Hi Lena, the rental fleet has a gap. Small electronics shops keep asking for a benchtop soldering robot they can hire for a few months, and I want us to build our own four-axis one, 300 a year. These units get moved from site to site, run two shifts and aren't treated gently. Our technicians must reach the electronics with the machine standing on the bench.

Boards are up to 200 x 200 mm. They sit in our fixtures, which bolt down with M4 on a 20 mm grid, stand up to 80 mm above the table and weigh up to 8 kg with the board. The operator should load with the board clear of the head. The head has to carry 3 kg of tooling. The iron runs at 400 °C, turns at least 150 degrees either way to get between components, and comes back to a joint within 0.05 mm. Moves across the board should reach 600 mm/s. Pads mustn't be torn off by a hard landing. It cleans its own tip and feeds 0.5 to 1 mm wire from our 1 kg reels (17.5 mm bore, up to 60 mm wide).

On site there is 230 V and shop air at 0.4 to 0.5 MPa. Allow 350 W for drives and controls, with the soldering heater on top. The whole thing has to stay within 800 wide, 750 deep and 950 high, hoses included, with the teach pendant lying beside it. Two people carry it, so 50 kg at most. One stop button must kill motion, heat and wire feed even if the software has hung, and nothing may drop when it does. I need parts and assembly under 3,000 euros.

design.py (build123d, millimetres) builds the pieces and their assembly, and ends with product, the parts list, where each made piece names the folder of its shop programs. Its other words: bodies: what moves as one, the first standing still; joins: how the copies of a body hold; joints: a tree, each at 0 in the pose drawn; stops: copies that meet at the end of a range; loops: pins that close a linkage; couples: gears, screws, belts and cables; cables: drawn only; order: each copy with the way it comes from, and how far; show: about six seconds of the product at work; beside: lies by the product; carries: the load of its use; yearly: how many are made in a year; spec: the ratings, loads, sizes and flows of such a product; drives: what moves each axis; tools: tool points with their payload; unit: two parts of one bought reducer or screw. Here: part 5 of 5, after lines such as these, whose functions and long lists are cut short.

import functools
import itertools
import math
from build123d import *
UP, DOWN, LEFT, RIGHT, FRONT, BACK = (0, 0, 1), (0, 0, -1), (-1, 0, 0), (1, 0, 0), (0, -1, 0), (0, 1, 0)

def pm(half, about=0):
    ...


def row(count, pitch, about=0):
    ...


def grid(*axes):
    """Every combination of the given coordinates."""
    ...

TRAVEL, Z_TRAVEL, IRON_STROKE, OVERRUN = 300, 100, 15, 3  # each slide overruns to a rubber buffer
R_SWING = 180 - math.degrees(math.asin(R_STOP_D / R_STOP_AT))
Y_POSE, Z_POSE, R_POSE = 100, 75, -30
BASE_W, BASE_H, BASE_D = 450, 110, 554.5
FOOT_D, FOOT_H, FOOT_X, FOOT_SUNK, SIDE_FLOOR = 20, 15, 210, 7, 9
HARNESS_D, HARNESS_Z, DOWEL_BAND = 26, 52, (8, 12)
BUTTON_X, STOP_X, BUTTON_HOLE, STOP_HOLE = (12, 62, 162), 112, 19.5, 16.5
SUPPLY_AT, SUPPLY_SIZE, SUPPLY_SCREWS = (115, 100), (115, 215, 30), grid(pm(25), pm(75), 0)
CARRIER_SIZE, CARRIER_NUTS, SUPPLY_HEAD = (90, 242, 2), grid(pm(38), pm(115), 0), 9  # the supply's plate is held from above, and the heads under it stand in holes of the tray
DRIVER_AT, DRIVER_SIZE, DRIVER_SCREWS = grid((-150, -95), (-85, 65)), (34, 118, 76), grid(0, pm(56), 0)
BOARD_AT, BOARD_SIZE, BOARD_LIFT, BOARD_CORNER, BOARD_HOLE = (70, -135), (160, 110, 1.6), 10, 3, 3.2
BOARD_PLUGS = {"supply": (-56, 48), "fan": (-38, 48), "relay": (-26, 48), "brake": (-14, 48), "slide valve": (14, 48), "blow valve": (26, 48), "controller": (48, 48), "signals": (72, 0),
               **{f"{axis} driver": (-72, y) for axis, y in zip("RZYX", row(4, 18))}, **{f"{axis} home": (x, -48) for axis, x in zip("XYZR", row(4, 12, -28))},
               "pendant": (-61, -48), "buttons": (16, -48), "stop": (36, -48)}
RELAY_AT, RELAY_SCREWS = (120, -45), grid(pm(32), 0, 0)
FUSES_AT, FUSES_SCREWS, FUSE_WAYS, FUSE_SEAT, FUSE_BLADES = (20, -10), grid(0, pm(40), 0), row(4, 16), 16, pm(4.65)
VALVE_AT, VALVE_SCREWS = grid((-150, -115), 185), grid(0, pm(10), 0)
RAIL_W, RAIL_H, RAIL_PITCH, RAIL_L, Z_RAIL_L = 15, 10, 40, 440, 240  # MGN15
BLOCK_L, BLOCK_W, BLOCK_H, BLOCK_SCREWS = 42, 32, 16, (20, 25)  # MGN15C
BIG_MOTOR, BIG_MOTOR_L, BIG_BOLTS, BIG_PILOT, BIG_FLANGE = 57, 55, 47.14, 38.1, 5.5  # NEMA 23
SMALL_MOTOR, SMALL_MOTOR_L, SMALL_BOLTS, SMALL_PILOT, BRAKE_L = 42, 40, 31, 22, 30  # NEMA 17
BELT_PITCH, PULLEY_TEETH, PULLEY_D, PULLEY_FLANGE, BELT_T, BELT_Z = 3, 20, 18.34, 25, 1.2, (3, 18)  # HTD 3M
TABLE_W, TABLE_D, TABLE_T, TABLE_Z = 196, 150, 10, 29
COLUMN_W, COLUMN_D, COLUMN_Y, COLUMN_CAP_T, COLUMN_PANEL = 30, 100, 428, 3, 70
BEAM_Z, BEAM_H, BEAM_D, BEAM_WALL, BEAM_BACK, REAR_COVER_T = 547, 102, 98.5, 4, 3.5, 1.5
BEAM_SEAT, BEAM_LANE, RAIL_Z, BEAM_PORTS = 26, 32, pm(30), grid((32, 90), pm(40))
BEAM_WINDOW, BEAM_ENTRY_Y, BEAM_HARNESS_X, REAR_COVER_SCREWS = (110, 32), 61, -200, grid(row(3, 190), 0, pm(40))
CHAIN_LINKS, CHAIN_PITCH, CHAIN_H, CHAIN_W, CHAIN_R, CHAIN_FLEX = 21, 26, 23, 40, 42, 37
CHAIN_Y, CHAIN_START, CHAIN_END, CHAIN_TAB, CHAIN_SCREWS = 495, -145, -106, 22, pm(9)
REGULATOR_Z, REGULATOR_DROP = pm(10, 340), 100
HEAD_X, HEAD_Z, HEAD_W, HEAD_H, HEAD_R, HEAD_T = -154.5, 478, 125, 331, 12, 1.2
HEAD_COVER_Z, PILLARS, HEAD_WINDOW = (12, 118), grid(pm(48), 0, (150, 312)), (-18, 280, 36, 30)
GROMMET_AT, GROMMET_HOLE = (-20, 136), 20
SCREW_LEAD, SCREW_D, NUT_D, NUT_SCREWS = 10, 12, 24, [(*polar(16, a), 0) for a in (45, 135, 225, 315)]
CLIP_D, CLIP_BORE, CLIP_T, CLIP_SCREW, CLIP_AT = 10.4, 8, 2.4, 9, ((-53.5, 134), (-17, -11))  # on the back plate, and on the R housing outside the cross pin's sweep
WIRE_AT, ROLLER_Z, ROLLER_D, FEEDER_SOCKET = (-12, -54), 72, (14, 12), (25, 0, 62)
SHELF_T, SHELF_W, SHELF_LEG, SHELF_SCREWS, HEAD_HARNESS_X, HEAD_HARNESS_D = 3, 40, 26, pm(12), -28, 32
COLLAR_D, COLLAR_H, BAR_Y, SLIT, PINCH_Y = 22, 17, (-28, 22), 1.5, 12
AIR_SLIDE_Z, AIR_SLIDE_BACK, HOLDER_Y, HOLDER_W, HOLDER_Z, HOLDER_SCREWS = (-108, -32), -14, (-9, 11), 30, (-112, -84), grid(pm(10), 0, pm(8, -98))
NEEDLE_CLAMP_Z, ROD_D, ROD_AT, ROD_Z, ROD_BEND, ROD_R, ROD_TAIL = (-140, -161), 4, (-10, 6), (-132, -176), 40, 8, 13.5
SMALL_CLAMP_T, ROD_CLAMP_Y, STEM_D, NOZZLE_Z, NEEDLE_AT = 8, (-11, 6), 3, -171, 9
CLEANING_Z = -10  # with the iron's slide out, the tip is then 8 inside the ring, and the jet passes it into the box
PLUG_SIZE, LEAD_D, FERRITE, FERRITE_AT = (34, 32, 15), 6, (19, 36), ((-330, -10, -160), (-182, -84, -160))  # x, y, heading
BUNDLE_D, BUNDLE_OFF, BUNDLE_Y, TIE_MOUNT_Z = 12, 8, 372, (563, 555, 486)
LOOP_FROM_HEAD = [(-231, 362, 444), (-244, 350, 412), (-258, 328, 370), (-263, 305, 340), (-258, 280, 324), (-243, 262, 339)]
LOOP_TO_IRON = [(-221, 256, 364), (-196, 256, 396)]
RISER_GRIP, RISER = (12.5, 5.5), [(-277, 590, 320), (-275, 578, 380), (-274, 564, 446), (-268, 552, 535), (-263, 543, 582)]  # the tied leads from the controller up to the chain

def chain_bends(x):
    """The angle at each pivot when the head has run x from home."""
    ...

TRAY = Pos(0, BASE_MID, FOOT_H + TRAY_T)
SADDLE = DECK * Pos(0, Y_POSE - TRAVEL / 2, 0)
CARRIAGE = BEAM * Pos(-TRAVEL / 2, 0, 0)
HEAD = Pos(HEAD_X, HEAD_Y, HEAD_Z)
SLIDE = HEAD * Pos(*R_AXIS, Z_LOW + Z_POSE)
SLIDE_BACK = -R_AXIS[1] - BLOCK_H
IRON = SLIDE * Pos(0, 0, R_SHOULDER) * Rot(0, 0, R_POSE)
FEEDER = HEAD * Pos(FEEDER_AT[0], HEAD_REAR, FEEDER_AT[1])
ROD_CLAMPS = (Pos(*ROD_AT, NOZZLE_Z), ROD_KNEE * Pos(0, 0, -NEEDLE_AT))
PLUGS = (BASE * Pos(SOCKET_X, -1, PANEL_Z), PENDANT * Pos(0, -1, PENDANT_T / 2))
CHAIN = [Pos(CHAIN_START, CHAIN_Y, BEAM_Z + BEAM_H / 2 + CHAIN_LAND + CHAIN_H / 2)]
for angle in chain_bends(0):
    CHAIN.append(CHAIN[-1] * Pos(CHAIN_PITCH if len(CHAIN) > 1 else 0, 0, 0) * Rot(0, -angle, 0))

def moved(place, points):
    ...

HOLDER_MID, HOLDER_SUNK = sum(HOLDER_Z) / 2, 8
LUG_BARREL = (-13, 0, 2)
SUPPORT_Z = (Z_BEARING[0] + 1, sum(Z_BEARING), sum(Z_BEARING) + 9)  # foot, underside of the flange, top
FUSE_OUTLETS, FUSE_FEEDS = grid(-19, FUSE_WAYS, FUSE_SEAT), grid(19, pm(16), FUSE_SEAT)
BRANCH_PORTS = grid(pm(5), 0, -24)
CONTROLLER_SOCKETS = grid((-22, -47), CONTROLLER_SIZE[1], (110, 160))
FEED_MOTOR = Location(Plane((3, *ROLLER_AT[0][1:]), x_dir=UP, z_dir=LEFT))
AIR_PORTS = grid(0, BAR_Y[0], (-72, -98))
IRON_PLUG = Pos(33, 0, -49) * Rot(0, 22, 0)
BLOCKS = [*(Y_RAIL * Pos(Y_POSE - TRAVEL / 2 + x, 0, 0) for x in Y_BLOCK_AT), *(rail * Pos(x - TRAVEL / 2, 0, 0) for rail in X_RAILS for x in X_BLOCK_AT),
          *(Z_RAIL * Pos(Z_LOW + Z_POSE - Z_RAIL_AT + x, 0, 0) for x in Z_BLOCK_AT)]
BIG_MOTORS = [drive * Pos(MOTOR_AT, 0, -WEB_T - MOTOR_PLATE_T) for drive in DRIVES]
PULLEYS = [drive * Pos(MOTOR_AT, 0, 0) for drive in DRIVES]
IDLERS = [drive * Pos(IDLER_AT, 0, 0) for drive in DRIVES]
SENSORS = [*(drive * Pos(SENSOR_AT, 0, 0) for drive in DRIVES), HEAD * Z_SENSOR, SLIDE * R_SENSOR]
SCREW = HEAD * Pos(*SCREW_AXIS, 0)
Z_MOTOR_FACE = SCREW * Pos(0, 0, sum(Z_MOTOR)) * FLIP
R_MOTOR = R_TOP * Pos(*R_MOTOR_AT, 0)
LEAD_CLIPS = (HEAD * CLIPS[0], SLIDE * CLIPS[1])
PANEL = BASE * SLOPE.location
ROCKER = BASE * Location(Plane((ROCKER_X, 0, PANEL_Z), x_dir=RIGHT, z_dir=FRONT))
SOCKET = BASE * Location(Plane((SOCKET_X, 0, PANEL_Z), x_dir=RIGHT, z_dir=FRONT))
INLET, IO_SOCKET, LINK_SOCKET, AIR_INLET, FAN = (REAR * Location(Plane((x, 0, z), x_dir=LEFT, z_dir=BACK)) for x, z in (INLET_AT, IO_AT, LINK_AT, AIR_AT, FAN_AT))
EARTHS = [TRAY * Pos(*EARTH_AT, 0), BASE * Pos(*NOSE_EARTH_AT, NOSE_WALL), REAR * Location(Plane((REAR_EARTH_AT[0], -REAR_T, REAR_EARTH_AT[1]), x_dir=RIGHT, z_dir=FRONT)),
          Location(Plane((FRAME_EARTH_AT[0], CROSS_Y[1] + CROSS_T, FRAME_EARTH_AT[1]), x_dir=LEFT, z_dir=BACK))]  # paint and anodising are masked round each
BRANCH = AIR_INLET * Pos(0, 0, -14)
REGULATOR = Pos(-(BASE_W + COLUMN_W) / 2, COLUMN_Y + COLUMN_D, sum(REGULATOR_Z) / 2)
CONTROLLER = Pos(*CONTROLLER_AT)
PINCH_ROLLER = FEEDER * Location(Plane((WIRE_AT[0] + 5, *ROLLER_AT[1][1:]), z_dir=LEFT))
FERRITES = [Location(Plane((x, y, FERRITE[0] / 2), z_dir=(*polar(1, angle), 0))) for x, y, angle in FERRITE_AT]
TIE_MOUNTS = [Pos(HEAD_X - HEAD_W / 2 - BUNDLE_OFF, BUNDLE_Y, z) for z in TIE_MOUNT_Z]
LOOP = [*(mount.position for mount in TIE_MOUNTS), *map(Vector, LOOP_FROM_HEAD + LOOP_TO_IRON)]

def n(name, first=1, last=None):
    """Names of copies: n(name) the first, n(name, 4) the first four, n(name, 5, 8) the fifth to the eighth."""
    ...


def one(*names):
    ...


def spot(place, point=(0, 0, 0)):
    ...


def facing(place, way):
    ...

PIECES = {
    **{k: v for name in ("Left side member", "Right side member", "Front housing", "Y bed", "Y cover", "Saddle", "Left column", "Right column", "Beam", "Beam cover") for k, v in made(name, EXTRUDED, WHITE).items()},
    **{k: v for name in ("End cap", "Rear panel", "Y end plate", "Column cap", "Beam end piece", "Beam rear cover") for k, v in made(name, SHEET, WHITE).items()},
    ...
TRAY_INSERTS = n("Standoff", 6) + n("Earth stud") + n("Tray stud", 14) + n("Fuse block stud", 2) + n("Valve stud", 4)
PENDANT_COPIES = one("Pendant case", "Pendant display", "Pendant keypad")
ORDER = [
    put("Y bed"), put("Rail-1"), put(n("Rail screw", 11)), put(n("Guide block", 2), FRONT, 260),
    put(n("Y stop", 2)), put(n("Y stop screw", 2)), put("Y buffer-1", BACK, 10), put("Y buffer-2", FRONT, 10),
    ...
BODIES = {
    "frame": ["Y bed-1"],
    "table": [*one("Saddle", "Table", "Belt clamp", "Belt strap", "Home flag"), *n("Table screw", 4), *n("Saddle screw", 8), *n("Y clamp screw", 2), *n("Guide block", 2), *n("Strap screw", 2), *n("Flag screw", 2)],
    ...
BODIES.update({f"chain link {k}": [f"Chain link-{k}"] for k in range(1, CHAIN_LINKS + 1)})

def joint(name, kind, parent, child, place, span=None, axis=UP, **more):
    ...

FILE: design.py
JOINTS = [
    joint("Y", "slide", "frame", "table", BLOCKS[0] * Pos(0, 0, RAIL_H), pm(TRAVEL / 2 + OVERRUN, TRAVEL / 2 - Y_POSE), RIGHT),
    joint("X", "slide", "frame", "head", CARRIAGE * Pos(0, BEAM_SEAT - RAIL_H, 0), pm(TRAVEL / 2 + OVERRUN, TRAVEL / 2), RIGHT),
    joint("Z", "slide", "head", "lift", SLIDE * Pos(0, SLIDE_BACK + BLOCK_H - RAIL_H, 0), pm(Z_TRAVEL / 2 + OVERRUN, Z_TRAVEL / 2 - Z_POSE)),  # over the cleaner, as over the work, the controller stops it at the taught height
    joint("R", "hinge", "lift", "spindle", SLIDE, pm(R_SWING, -R_POSE)),
    joint("iron slide", "slide", "spindle", "iron", IRON * Pos(0, AIR_SLIDE_BACK, HOLDER_MID), (0, IRON_STROKE), DOWN),
    joint("wire feed", "hinge", "head", "feed roller", FEEDER * FEED_MOTOR),
    joint("pinch roller", "hinge", "head", "pinch roller", PINCH_ROLLER),
    *(joint(f"{axis} motor", "hinge", "frame", f"{axis} rotor", place) for axis, place in zip("YX", PULLEYS)),
    *(joint(f"{axis} idler", "hinge", "frame", f"{axis} idler", place * Pos(0, 0, 10)) for axis, place in zip("YX", IDLERS)),
    joint("Z motor", "hinge", "head", "Z rotor", SCREW * Pos(0, 0, SUPPORT_Z[1])),
    joint("R motor", "hinge", "lift", "R rotor", R_MOTOR),
    *(joint(f"chain {k}", "hinge", f"chain link {k - 1}" if k > 1 else "frame", f"chain link {k}", CHAIN[k], (-angle, CHAIN_FLEX - angle), FRONT, limp=True)
      for k, angle in enumerate(chain_bends(0)[:-1], 1)),
]
BELT_RATIO = -360 / (PULLEY_TEETH * BELT_PITCH)

# ---------------------------------------------------------------- cables and air lines
def heading(*points):
    return sum(((Vector(b) - Vector(a)).normalized() for a, b in zip(points, points[1:])), Vector()).normalized()


def laid(body, d, *points):
    """A run along straight lines, bent at each corner to 3.5 times the diameter d."""
    points = [Vector(p) for p in points]
    stops = [(points[0], heading(*points[:2]))]
    for before, here, after in zip(points, points[1:], points[2:]):
        into, out = heading(before, here), heading(here, after)
        cut = min(3.5 * d * math.tan(math.radians(into.get_angle(out)) / 2), (here - stops[-1][0]).length - 0.5, (after - here).length - 1)
        stops += [(here - into * cut, into), (here + out * cut, out)]
    return [[body, list(p), list(way)] for p, way in (*stops, (points[-1], heading(*points[-2:])))]


def hung(bodies, points, aside=(0, 0)):
    """A free run that curves through its points, shifted aside to its place in a bundle."""
    stops = []
    for k, (body, point) in enumerate(zip(itertools.cycle([bodies]) if isinstance(bodies, str) else bodies, points)):
        way = heading(*points[max(k - 1, 0):k + 2])
        across = way.cross(Vector(BACK)).normalized()
        stops.append([body, list(Vector(point) + across * aside[0] + across.cross(way) * aside[1]), list(way)])
    return stops


def cable(d, *runs, finish="black rubber"):
    return {"d": d, "finish": finish, "through": [stop for run in runs for stop in run]}


def raised(point, z):
    return point[0], point[1], z


def jumper(d, start, end, z, *via, finish="black rubber"):
    """A lead in the base that rises from one terminal to the height z and drops on the other."""
    return cable(d, laid("frame", d, start, raised(start, z), *via, raised(end, via[-1][2] if via else z), end), finish=finish)


def in_chain(y, z):
    return [[f"chain link {k}", spot(CHAIN[k], (CHAIN_PITCH / 2, y, z)), facing(CHAIN[k], RIGHT)] for k in range(1, CHAIN_LINKS + 1)]


# ways and terminals inside the base, the left column, the beam and the head
HARNESS_Y, DUCT_X, LANE_X, LOFT_Z, STRAND = COLUMN_Y + COLUMN_D / 2, -BASE_W / 2 - 16, -180, 117, 5.5
CHAIN_Z = (CHAIN[0].position.Z, CHAIN[-1].position.Z)
WINDOW = spot(HEAD, (HEAD_WINDOW[0], 0, HEAD_WINDOW[1]))
PLUG = {name: spot(TRAY * Pos(*BOARD_AT, BOARD_LIFT), (*at, 0)) for name, at in BOARD_PLUGS.items()}
DRIVER = {axis: [spot(TRAY * Pos(*at, 0), (7, y, DRIVER_SIZE[2] + 9)) for y in (-26, 18, 34)] for axis, at in zip("ZXRY", DRIVER_AT)}  # signal, power, motor
SUPPLY = dict(zip(("board", "24 V", "0 V", "earth", "mains"), moved(TRAY * Pos(*SUPPLY_AT, CARRIER_SIZE[2]), grid((-38, -19, -9.5, 19, 38), 8 - SUPPLY_SIZE[1] / 2, 16))))
FUSED, FEEDS = moved(TRAY * Pos(*FUSES_AT, 3), FUSE_OUTLETS), moved(TRAY * Pos(*FUSES_AT, 8), FUSE_FEEDS)
RELAY = moved(TRAY * Pos(*RELAY_AT, 0), grid(row(4, 12), 0, 50))
VALVE_COILS, VALVE_PORTS = ([moved(TRAY * Pos(*at, 0), grid(0, y, 30)) for at in VALVE_AT] for y in (-45, row(3, 20)))
LUGS = [spot(place, LUG_BARREL) for place in EARTHS]
BRANCHES = moved(BRANCH, BRANCH_PORTS)


def up_the_column(y, z, along=50):
    """Along the left lane of the base and up into the beam, at the place y, z of the harness."""
    level = FOOT_H + HARNESS_Z + z
    lane = [(LANE_X - y, HARNESS_Y - along, level)] if along else []
    return [*lane, (LANE_X - y, HARNESS_Y + y, level), (DUCT_X + z, HARNESS_Y + y, level), (DUCT_X + z, COLUMN_Y + BEAM_ENTRY_Y + y, BEAM_Z - z)]


def into_the_head(d, y, z, *onward):
    x = HEAD_X + HEAD_HARNESS_X - y
    return laid("head", d, (CHAIN_END - CHAIN_TAB, CHAIN_Y + y, CHAIN_Z[1] - z), (x, CHAIN_Y + y, CHAIN_Z[1] - z), (x, 440 - z, CHAIN_Z[1] - z), (WINDOW[0] - y, 440 - z, WINDOW[2] - z), *onward)


def to_the_head(d, start, slot, *onward, along=50):
    """A run from the base through column, beam, chain and back plate; slot is its column and row in the harness."""
    y, z = slot[0] * STRAND, slot[1] * STRAND
    frame = laid("frame", d, *start, *up_the_column(y, z, along), (BEAM_HARNESS_X + z, COLUMN_Y + BEAM_ENTRY_Y + y, BEAM_Z - z), (BEAM_HARNESS_X + z, CHAIN_Y + y, CHAIN_Z[0] - z), (CHAIN_START - 12, CHAIN_Y + y, CHAIN_Z[0] - z))
    return frame + in_chain(y, -z) + into_the_head(d, y, -z, *onward)


def from_driver(axis, lane):
    motor = DRIVER[axis][2]
    return [motor, raised(motor, LOFT_Z + 3), (lane, motor[1], LOFT_Z + 3), (lane, motor[1] + 12, 67)]


def from_board(name, z, y):
    return [PLUG[name], raised(PLUG[name], z), (-30, y, z), (LANE_X - 8, y, z)]


def to_the_grommet(slot, y):
    """From the back plate's window down inside the cover, and out through the grommet."""
    x, level, (_, hole_y, hole_z) = WINDOW[0] - slot[0] * STRAND, WINDOW[2] + slot[1] * STRAND, spot(HEAD, (0, *GROMMET_AT))
    inside, outside = HEAD_X - HEAD_W / 2 + 10, TIE_MOUNTS[0].position.X
    return [(x, hole_y + y - 4, level), (inside, hole_y + y, level - 45), (inside, hole_y + y, hole_z + 12), (outside, hole_y + y, hole_z - 10), (outside, BUNDLE_Y + y, hole_z - 35)]


def tied_loop(aside):
    return hung(["head"] * (len(TIE_MOUNTS) + len(LOOP_FROM_HEAD)) + ["spindle"] * len(LOOP_TO_IRON), LOOP, aside)


def on_iron(*points):
    return moved(IRON, points)


def air_line(port, slot, y, aside, body, end, finish):
    start = [port, raised(port, FOOT_H + HARNESS_Z + slot[1] * STRAND)]
    return cable(4, to_the_head(4, start, slot, *to_the_grommet(slot, y), along=0), tied_loop(aside)[:-1], hung(body, end), finish=finish)


def from_controller(y, z):
    """Up behind the left column, and into the chain's fixed end."""
    socket = spot(CONTROLLER * Pos(0, 14, 0), CONTROLLER_SOCKETS[1 if z < 0 else 3])
    rise = [socket, (socket[0] + 2, socket[1] + 22, socket[2] + 8), *((u - z, v, w) for u, v, w in RISER), (-254 - z, 530, CHAIN_Z[0] + z), (-220, CHAIN_Y + y + 6, CHAIN_Z[0] + z + 6)]
    return hung("frame", rise) + [["frame", [CHAIN_START - CHAIN_PITCH, CHAIN_Y + y, CHAIN_Z[0] + z], list(RIGHT)]] + in_chain(y, z)


FIXED_CLIP, LIFT_CLIP = (spot(place, (0, 0, CLIP_D / 2)) for place in LEAD_CLIPS)
LIFT_LOOP_Z = 566


def to_the_lift(d, start, slot, aside, down, rise, *onward):
    """Between its two clips the lead hangs in a U of 36 radius and 200 length, whose bend rolls up and down by half the lift's travel."""
    fixed, moving = (FIXED_CLIP[0], FIXED_CLIP[1] + aside, LIFT_LOOP_Z), (LIFT_CLIP[0], LIFT_CLIP[1] - aside, LIFT_LOOP_Z)
    bottom = (Vector(fixed) + Vector(moving)) / 2 - Vector(0, 0, math.dist(fixed, moving) / 2)
    return cable(d, to_the_head(d, start, slot, *down, raised(fixed, FIXED_CLIP[2] + 25), fixed), [["lift", list(bottom), list(heading(fixed, moving))]], laid("lift", d, moving, raised(moving, rise), *onward))


Y_SOCKET, X_SOCKET = (spot(place, (-BIG_MOTOR / 2 - 5, 0, 6 - BIG_MOTOR_L)) for place in BIG_MOTORS)
Z_SOCKET, R_SOCKET = (spot(place, (-SMALL_MOTOR / 2 - 5, 0, 5 - SMALL_MOTOR_L)) for place in (Z_MOTOR_FACE, R_MOTOR))
BRAKE = spot(Z_MOTOR_FACE, (1 - SMALL_MOTOR / 2, 0, -SMALL_MOTOR_L - BRAKE_L / 2))
SENSOR = {axis: spot(place) for axis, place in zip("YXZR", SENSORS)}
BUTTON_TAILS, STOP_TAIL = moved(PANEL, grid(BUTTON_X, 0, -28)), spot(PANEL, (STOP_X, 0, -32))
PENDANT_LEAD = [spot(PLUGS[0], (0, -40, 0)), (-154, -64, 26), (-171, -79, 12), spot(FERRITES[1]), spot(FERRITES[1], (0, 0, FERRITE[1])), (-280, -101, 3), (-350, -99, 3), (-381, -86, 3), (-390, -56, 4), (-377, -30, 8),
                spot(FERRITES[0], (0, 0, FERRITE[1])), spot(FERRITES[0]), (-311, 7, 10), spot(PLUGS[1], (0, -40, 0))]
FEED_TUBE = [spot(FEEDER, (*WIRE_AT, -32)), (-310, 408, 526), (-347, 398, 482), (-391, 378, 441), (-420, 350, 402), (-425, 328, 379), (-409, 312, 358), (-362, 306, 333), (-297, 322, 305), (-225, 356, 274),
             spot(IRON * ROD_CLAMPS[1], (-13, -ROD_AT[1], 0))]

# Supply rails
#   100-240 V, 5 A: fused inlet, two-pole rocker, power supply. The soldering controller has an inlet of its own.
#   Earth: from the inlet to the tray's stud; from there to the power supply, the front housing and the rear panel, and from the rear panel to the frame.
#   24 V, 14.6 A: power supply to the motion board (1.5 mm2; fused, 2 A), and through the stop relay (30 A; 2.5 mm2) to the fuse block, with 5 A and 0.75 mm2 for each driver.
#   Safe 24 V: from the board's 24 V through the stop button's power contact.
#   5 V, 1 A and 3.3 V, 0.3 A: made on the motion board, for the drivers' inputs, the pendant and the processor.
# Loads
#   X and Y motors, 3 A; Z and R motors, 1.7 A: one 4.2 A driver each, four cores of 0.75 mm2; step and direction come from the board.
#   Z brake, slide valve, blow valve, stop relay: outputs of the board on safe 24 V, 0.3 A at most, two cores each. Fan: on the board's 24 V.
#   Signal socket: sixteen outputs on safe 24 V through a resetting fuse of 0.5 A, off from power-on until the processor has set them.
#   Four home sensors and three buttons: inputs of the board.
#   Iron (24 V, 130 W, with thermocouple and earth) and feeder motor (1.2 A): from the soldering controller, while safe 24 V holds its enable input;
#   the board starts it, and sends it feed speed, pull-back and temperature for each point, through the round socket.
# The stop button so cuts, without the processor, the four drivers and the fixtures; the brake falls, shop air lifts the iron's slide, which has no return spring yet, and the jet shuts.
# Feeder and heater stop only if the soldering controller obeys its enable input, which is to be tested.
# Its second contact tells the board.
# Plugs on the board (JST), alike only where the pin-out is: XH 2 for the coils, XH 3 home sensors, XH 4 drivers, XH 6 buttons, XH 7 controller, PH 2 fan, PH 4 pendant, VH 4 stop button.
CABLES = [
    cable(6, laid("frame", 6, spot(INLET, (0, 6, -28)), (168, 503, 74), (186, 450, 74), (186, 110, 62), (159, 66, 38), spot(ROCKER, (6, 4, -20)))),
    cable(6, laid("frame", 6, spot(ROCKER, (-6, 4, -20)), (147, 66, 38), (174, 110, 50), (174, 240, 60), raised(SUPPLY["mains"], 60), SUPPLY["mains"])),
    *(cable(2.5, laid("frame", 2.5, *way), finish="green rubber") for way in (
        (spot(INLET, (0, -8, -28)), (168, 505, 60), (135, 500, 40), (135, 512, LUGS[0][2]), LUGS[0]),
        (SUPPLY["earth"], raised(SUPPLY["earth"], 58), (134, 300, 58), (134, 500, 58), (134, 512, LUGS[0][2]), LUGS[0]),
        (LUGS[0], (132, 512, LUGS[0][2]), (132, 500, 64), (190, 470, 64), (190, 62, 64), (96, 62, 50), (96, 22, 50), (96, 22, LUGS[1][2]), LUGS[1]),
        (LUGS[0], (130, 512, LUGS[0][2]), (130, 512, 96), (160, 524, 96), (160, LUGS[2][1], 96), LUGS[2]),
        (LUGS[2], (130, 548, 108), (95, LUGS[3][1] + 2, 108), LUGS[3]))),
    # a two-core lead ends at one of its two screws, or between them
    jumper(5, SUPPLY["board"], PLUG["supply"], 70), jumper(3.5, SUPPLY["0 V"], FEEDS[1], 62),
    jumper(3.5, SUPPLY["24 V"], RELAY[1], 92, finish="red rubber"), jumper(3.5, RELAY[0], FEEDS[0], 84, finish="red rubber"), *(jumper(2, PLUG["relay"], tab, 82) for tab in RELAY[2:]),
    *(jumper(4, way, DRIVER[axis][1], 62, (-70, y, 62), (-70, y, LOFT_Z + 1)) for way, axis, y in zip(FUSED, "RZXY", (246, 262, 292, 396))),
    *(jumper(4, PLUG[f"{axis} driver"], DRIVER[axis][0], 56, (-70, y, 56), (-70, y, LOFT_Z + 1)) for axis, y in (("R", 150), ("Z", 128), ("Y", 304), ("X", 276))),
    jumper(3, PLUG["slide valve"], VALVE_COILS[0][0], 70, (-40, 330, 70), (-60, 427, 70)), jumper(3, PLUG["blow valve"], VALVE_COILS[1][0], 64, (-30, 330, 64), (-50, 420, 64)),
    cable(3, laid("frame", 3, PLUG["fan"], raised(PLUG["fan"], 76), (48, 500, 76), (72, 520, 68), spot(FAN, (29, 0, -17)))),
    cable(5, laid("frame", 5, PLUG["controller"], raised(PLUG["controller"], 78), (40, 300, 78), (-75, 440, 78), (-110, 500, 55), spot(LINK_SOCKET, (0, 0, -14)))),
    cable(6, laid("frame", 6, PLUG["signals"], raised(PLUG["signals"], 86), (170, 290, 86), (40, 380, 86), (-130, 436, 87), spot(IO_SOCKET, (0, 0, -10)))),
    cable(4, laid("frame", 4, PLUG["pendant"], raised(PLUG["pendant"], 50), (-149, 76, 50), (-149, 30, 40), spot(SOCKET, (0, 0, -10)))),
    *(cable(3, laid("frame", 3, PLUG["buttons"], raised(PLUG["buttons"], 62), (x, 62, 62), (x, 38, 70), tail)) for x, tail in zip((12, 48, 162), BUTTON_TAILS)),
    cable(4, laid("frame", 4, PLUG["stop"], raised(PLUG["stop"], 56), (STOP_X, 52, 56), STOP_TAIL)),
    cable(3, laid("frame", 3, PLUG["Y home"], raised(PLUG["Y home"], 70), raised(SENSOR["Y"], 70), SENSOR["Y"])),
    cable(5, laid("frame", 5, DRIVER["Y"][2], raised(DRIVER["Y"][2], LOFT_Z + 3), (-88, 424, LOFT_Z + 3), (-88, 424, 60), (Y_SOCKET[0], 424, Y_SOCKET[2]), Y_SOCKET)),
    cable(5, laid("frame", 5, *from_driver("X", LANE_X), *up_the_column(STRAND, 0), (-170, 494, BEAM_Z), (120, X_SOCKET[1], BEAM_Z), X_SOCKET)),
    cable(3, laid("frame", 3, *from_board("X home", 40, 112), *up_the_column(-1.8 * STRAND, 0), (SENSOR["X"][0], 479, BEAM_Z), SENSOR["X"])),
    cable(5, to_the_head(5, from_driver("Z", LANE_X), (0, 0), (WINDOW[0], Z_SOCKET[1], WINDOW[2]), Z_SOCKET)),
    cable(3, to_the_head(3, from_board("brake", 52, 275), (-1, 1), (WINDOW[0] + STRAND, BRAKE[1], WINDOW[2] + STRAND), (WINDOW[0] + STRAND, BRAKE[1], BRAKE[2]), BRAKE)),
    cable(3, to_the_head(3, from_board("Z home", 46, 118), (1, 1), (SENSOR["Z"][0], 420, WINDOW[2] + 12), (SENSOR["Z"][0], 420, SENSOR["Z"][2]), SENSOR["Z"])),
    to_the_lift(5, from_driver("R", LANE_X + 7), (-1, 0), 1.5, [(WINDOW[0] + STRAND, 345, WINDOW[2]), (FIXED_CLIP[0], 345, WINDOW[2]), (FIXED_CLIP[0], FIXED_CLIP[1] + 1.5, WINDOW[2] - 8)],
                636, (-179, 287, 636), (-153, *R_SOCKET[1:]), R_SOCKET),
    to_the_lift(3, from_board("R home", 52, 124), (0, 1), -2.5, [(WINDOW[0], 352, WINDOW[2] + STRAND), (-203, 352, WINDOW[2] + STRAND), (-203, FIXED_CLIP[1] - 2.5, 740), (-203, FIXED_CLIP[1] - 2.5, 665)],
                SENSOR["R"][2] + 26, (-167, 365, SENSOR["R"][2] + 26), spot(SENSORS[3], (0, -6.7, 3))),
    cable(6.5, from_controller(12, -3.5), into_the_head(6.5, 12, -3.5, *to_the_grommet((2, 0), 2.6)), tied_loop((0, 2.75)),
          hung(["spindle"] * 2 + ["iron"] * 3, [(-174, 258, 419), (-156, 264, 432), (-140, 281, 445), (-129, 302, 443), spot(IRON * IRON_PLUG, (0, 0, 30))])),
    cable(6.5, from_controller(12, 3.5), laid("head", 6.5, (CHAIN_END - CHAIN_TAB, CHAIN_Y + 12, CHAIN_Z[1] - 3.5), (-200, CHAIN_Y + 12, CHAIN_Z[1] - 3.5),
                                              spot(FEEDER, (FEEDER_SOCKET[0], 41, FEEDER_SOCKET[2])), spot(FEEDER, (FEEDER_SOCKET[0], 9, FEEDER_SOCKET[2])))),
    cable(6, hung("frame", [spot(CONTROLLER * Pos(0, 14, 0), CONTROLLER_SOCKETS[2]), (-310, 600, 205), (-288, 622, 135), (-210, 625, 70), (-135, 612, 55), spot(LINK_SOCKET, (0, 0, 8))])),
    cable(LEAD_D, hung("frame", PENDANT_LEAD)),
    # air at 0.4 to 0.5 MPa: from the shop's line into the regulator, then bulkhead, branch, two valves, and from them to the iron's slide and the blow nozzle
    cable(6, laid("frame", 6, spot(REGULATOR, (-32, 40, -REGULATOR_DROP)), (-300, 568, 240), (-300, 600, 55), (-180, 600, 83), spot(AIR_INLET, (0, 0, 8))), finish="blue rubber"),
    *(cable(4, laid("frame", 4, start, (start[0], y, start[2]), raised(ports[0], start[2]), ports[0]), finish="blue rubber") for start, y, ports in zip(BRANCHES[::-1], (462, 500), VALVE_PORTS)),
    air_line(VALVE_PORTS[0][1], (-1, -1), -2, (3.5, -1.9), "spindle", on_iron((5, -80, -69), (2, -56, -70), (0, BAR_Y[0] - 6, AIR_PORTS[0][2])), "black rubber"),
    air_line(VALVE_PORTS[0][2], (0, -1), -2, (-3.5, -1.9), "spindle", on_iron((3, -82, -74), (3, -63, -82), (0, -47, -95), (0, BAR_Y[0] - 6, AIR_PORTS[1][2])), "black rubber"),
    air_line(VALVE_PORTS[1][1], (1, -1), -4.5, (0, -4), ["spindle"] * 2 + ["iron"] * 4,
             on_iron((-2, -79, -78), (-6, -54, -88), (-13, -33, -105), (-17, -12, -122), (-22, -2, -142), (-19, 0, NOZZLE_Z + 8)), "blue rubber"),
    cable(2.5, hung(["head"] * 8 + ["iron"] * 3, FEED_TUBE), finish="white plastic"),  # PTFE tube that guides the solder wire
]

# ---------------------------------------------------------------- the work cycle
def run_to(start, end, seconds, step=8):
    """A straight move of the axes, with the cable chain rolling after the head."""
    count = abs(end["X"] - start["X"]) // step
    poses = [{axis: start[axis] + (end[axis] - start[axis]) * k / count for axis in end} for k in range(1, count + 1)]
    return [{"move": {**pose, **{f"chain {k}": now - drawn for k, now, drawn in zip(range(1, CHAIN_LINKS + 1), chain_bends(pose["X"]), chain_bends(0))}},
             "seconds": seconds / count, "steady": True} for pose in poses]


HOME, FIRST_JOINT, SECOND_JOINT = {"X": 0, "Y": 0, "R": 0}, {"X": 128, "Y": 60, "R": 75}, {"X": 192, "Y": 90, "R": -60}
SHOW = [
    {"move": {"Z": CLEANING_Z, "iron slide": IRON_STROKE}, "seconds": 0.3}, {"move": {"wire feed": 60}, "seconds": 0.2}, {"move": {"Z": 0, "iron slide": 0}, "seconds": 0.3},  # tin the tip and blow it clean
    *run_to(HOME, FIRST_JOINT, 1),
    {"move": {"Z": -60}, "seconds": 0.4}, {"move": {"iron slide": IRON_STROKE}, "seconds": 0.2}, {"move": {"wire feed": 200}, "seconds": 0.4}, {"move": {"iron slide": 0}, "seconds": 0.2},  # one joint
    *run_to(FIRST_JOINT, SECOND_JOINT, 0.6),
    {"move": {"iron slide": IRON_STROKE}, "seconds": 0.2}, {"move": {"Y": 155, "wire feed": 560}, "seconds": 1, "steady": True},  # drag along a row of pins
    {"move": {"iron slide": 0, "Z": 0}, "seconds": 0.4},
    *run_to({**SECOND_JOINT, "Y": 155}, HOME, 1.2),
]

product = {
    "name": "Benchtop four-axis soldering robot",
    "yearly": 300,
    "pieces": PIECES,
    "bodies": BODIES,
    "joins": [
        *([name, "Tray-1", "press"] for name in TRAY_INSERTS),  # self-clinching, like the next two lines
        ["Earth stud-2", "Front housing-1", "press"], ["Earth stud-3", "Rear panel-1", "press"], ["Lid nut-1", "Cleaner lid-1", "press"],
        *([name, f"Deck-{1 + k // 2}", "press"] for insert in ("Deck nut", "Deck stud") for k, name in enumerate(n(insert, 4))),
        *([name, side, "press"] for name, side in zip(n("Column dowel", 4), n("Left side member") * 2 + n("Right side member") * 2)),
        *([name, "Beam-1", "press"] for name in n("Beam dowel", 4)), *([name, "Head back plate-1", "press"] for name in n("Z dowel", 8)),
        ["R stop pin-1", "R housing-1", "press"], ["R cross pin-1", "R shaft-1", "press"],
        *([name, "Fuse block-1", "press"] for name in n("Driver fuse", 4)),  # in its spring contacts
        *([name, "Cleaner box-1", "weld"] for name in n("Cleaner box end", 2) + n("Box pin", 2)),  # TIG all round, and stud welds
        ["Air branch-1", "Air bulkhead-1", "press"],  # the bulkhead's collet grips the stem
        ["Head lid-1", "Head cover-1", "weld"],  # TIG, ground flush
        *([name, "Head cover-1", "glue"] for name in n("Tie mount", 3)),
        ["Base bush-1", "Left side member-1", "press"], ["Column bush-1", "Left column-1", "press"], ["Beam bush-1", "Beam-1", "press"],
        ["Grommet-1", "Head cover-1", "snap"], ["Mains switch-1", "Front housing-1", "snap"],
        ["Pendant plug-1", "Pendant socket-1", "press"], ["Pendant plug-2", "Pendant case-1", "press"],
        ["Idler pin-1", "Y bed-1", "press"], ["Idler pin-2", "Beam-1", "press"],
        *([name, f"Idler-{1 + k // 2}", "press"] for k, name in enumerate(n("Idler bearing outer ring", 4))),
        ["Foot bearing outer ring-1", "Z foot-1", "press"], ["Foot bearing inner ring-1", "Ball screw-1", "press"],  # the inner ring is a push fit, so the screw can grow
        *([name, "R housing-1", "press"] for name in n("R bearing outer ring", 2)), ["R bearing inner ring-1", "R shaft-1", "press"],
        ["Shaft clamp-1", "R shaft-1", "clamp"], ["Cleaner ring-1", "Cleaner lid-1", "rests"], ["Cleaner box-1", "Cleaner seat-1", "rests"],
    ],
    "joints": JOINTS,
    "stops": [{"joint": axis, "at": end, "between": [mover, stop]}
              for axis, mover, stops in (("Y", "Saddle-1", n("Y buffer", 2)), ("X", "X carriage-1", n("X buffer", 2)), ("Z", "R housing-1", n("Buffer", 2)), ("R", "R cross pin-1", n("R stop pin") * 2))
              for stop, end in zip(stops, next(j["range"] for j in JOINTS if j["name"] == axis))],
    "loops": [{"between": [f"chain link {CHAIN_LINKS}", "head"], "at": spot(CHAIN[-1]), "axis": list(FRONT)}],
    "couples": [
        *({"follows": f"{axis} motor", "drive": axis, "ratio": BELT_RATIO, "between": [f"Pulley-{k}", f"Belt clamp-{k}"], "belt": f"Belt-{k}"} for k, axis in ((1, "Y"), (2, "X"))),
        *({"follows": f"{axis} idler", "drive": f"{axis} motor", "between": [f"Idler-{k}", f"Pulley-{k}"], "belt": f"Belt-{k}"} for k, axis in ((1, "Y"), (2, "X"))),
        {"follows": "Z motor", "drive": "Z", "ratio": -360 / SCREW_LEAD, "between": one("Ball screw", "Ball nut"), "unit": True},
        {"follows": "R motor", "drive": "R", "between": one("R motor pulley", "R shaft pulley"), "belt": "R belt-1"},
        {"follows": "pinch roller", "drive": "wire feed", "between": one("Pinch roller", "Feed roller"), "friction": True},
    ],
    "drives": [
        *({"joint": axis, "by": [f"Belt motor-{k}", f"Belt motor rotor-{k}"], "rated": 70, "peak": 120, "speed": 600} for k, axis in ((1, "Y"), (2, "X"))),
        {"joint": "Z", "by": one("Z motor", "Z motor rotor"), "rated": 140, "peak": 240, "speed": 200, "brake": True},
        {"joint": "R", "by": one("R motor", "R motor rotor"), "rated": 0.7, "peak": 1.2, "speed": 600},
        {"joint": "iron slide", "by": one("Air slide", "Air slide table"), "rated": 26, "peak": 31, "speed": 100},
        {"joint": "wire feed", "by": one("Feed motor", "Feed roller"), "rated": 0.2, "peak": 0.4, "speed": 410},
    ],
    "tools": [{"on": "Shaft clamp-1", "at": spot(IRON), "payload_kg": 3}, {"on": "Table-1", "at": spot(SADDLE, (0, 0, TABLE_Z + TABLE_T)), "payload_kg": 8}],
    "beside": PENDANT_COPIES,
    "order": ORDER,
    "cables": CABLES,
    "show": SHOW,
    "carries": [{"on": ["Table-1"], "newtons": 80}],
    "spec": {"grams": 45000,
             "volts": 230, "watts": 350, "hot": {"Soldering tip-1": 400}, "loads": [{"on": "Shaft clamp-1", "newtons": 30, "way": list(DOWN)}]},
}
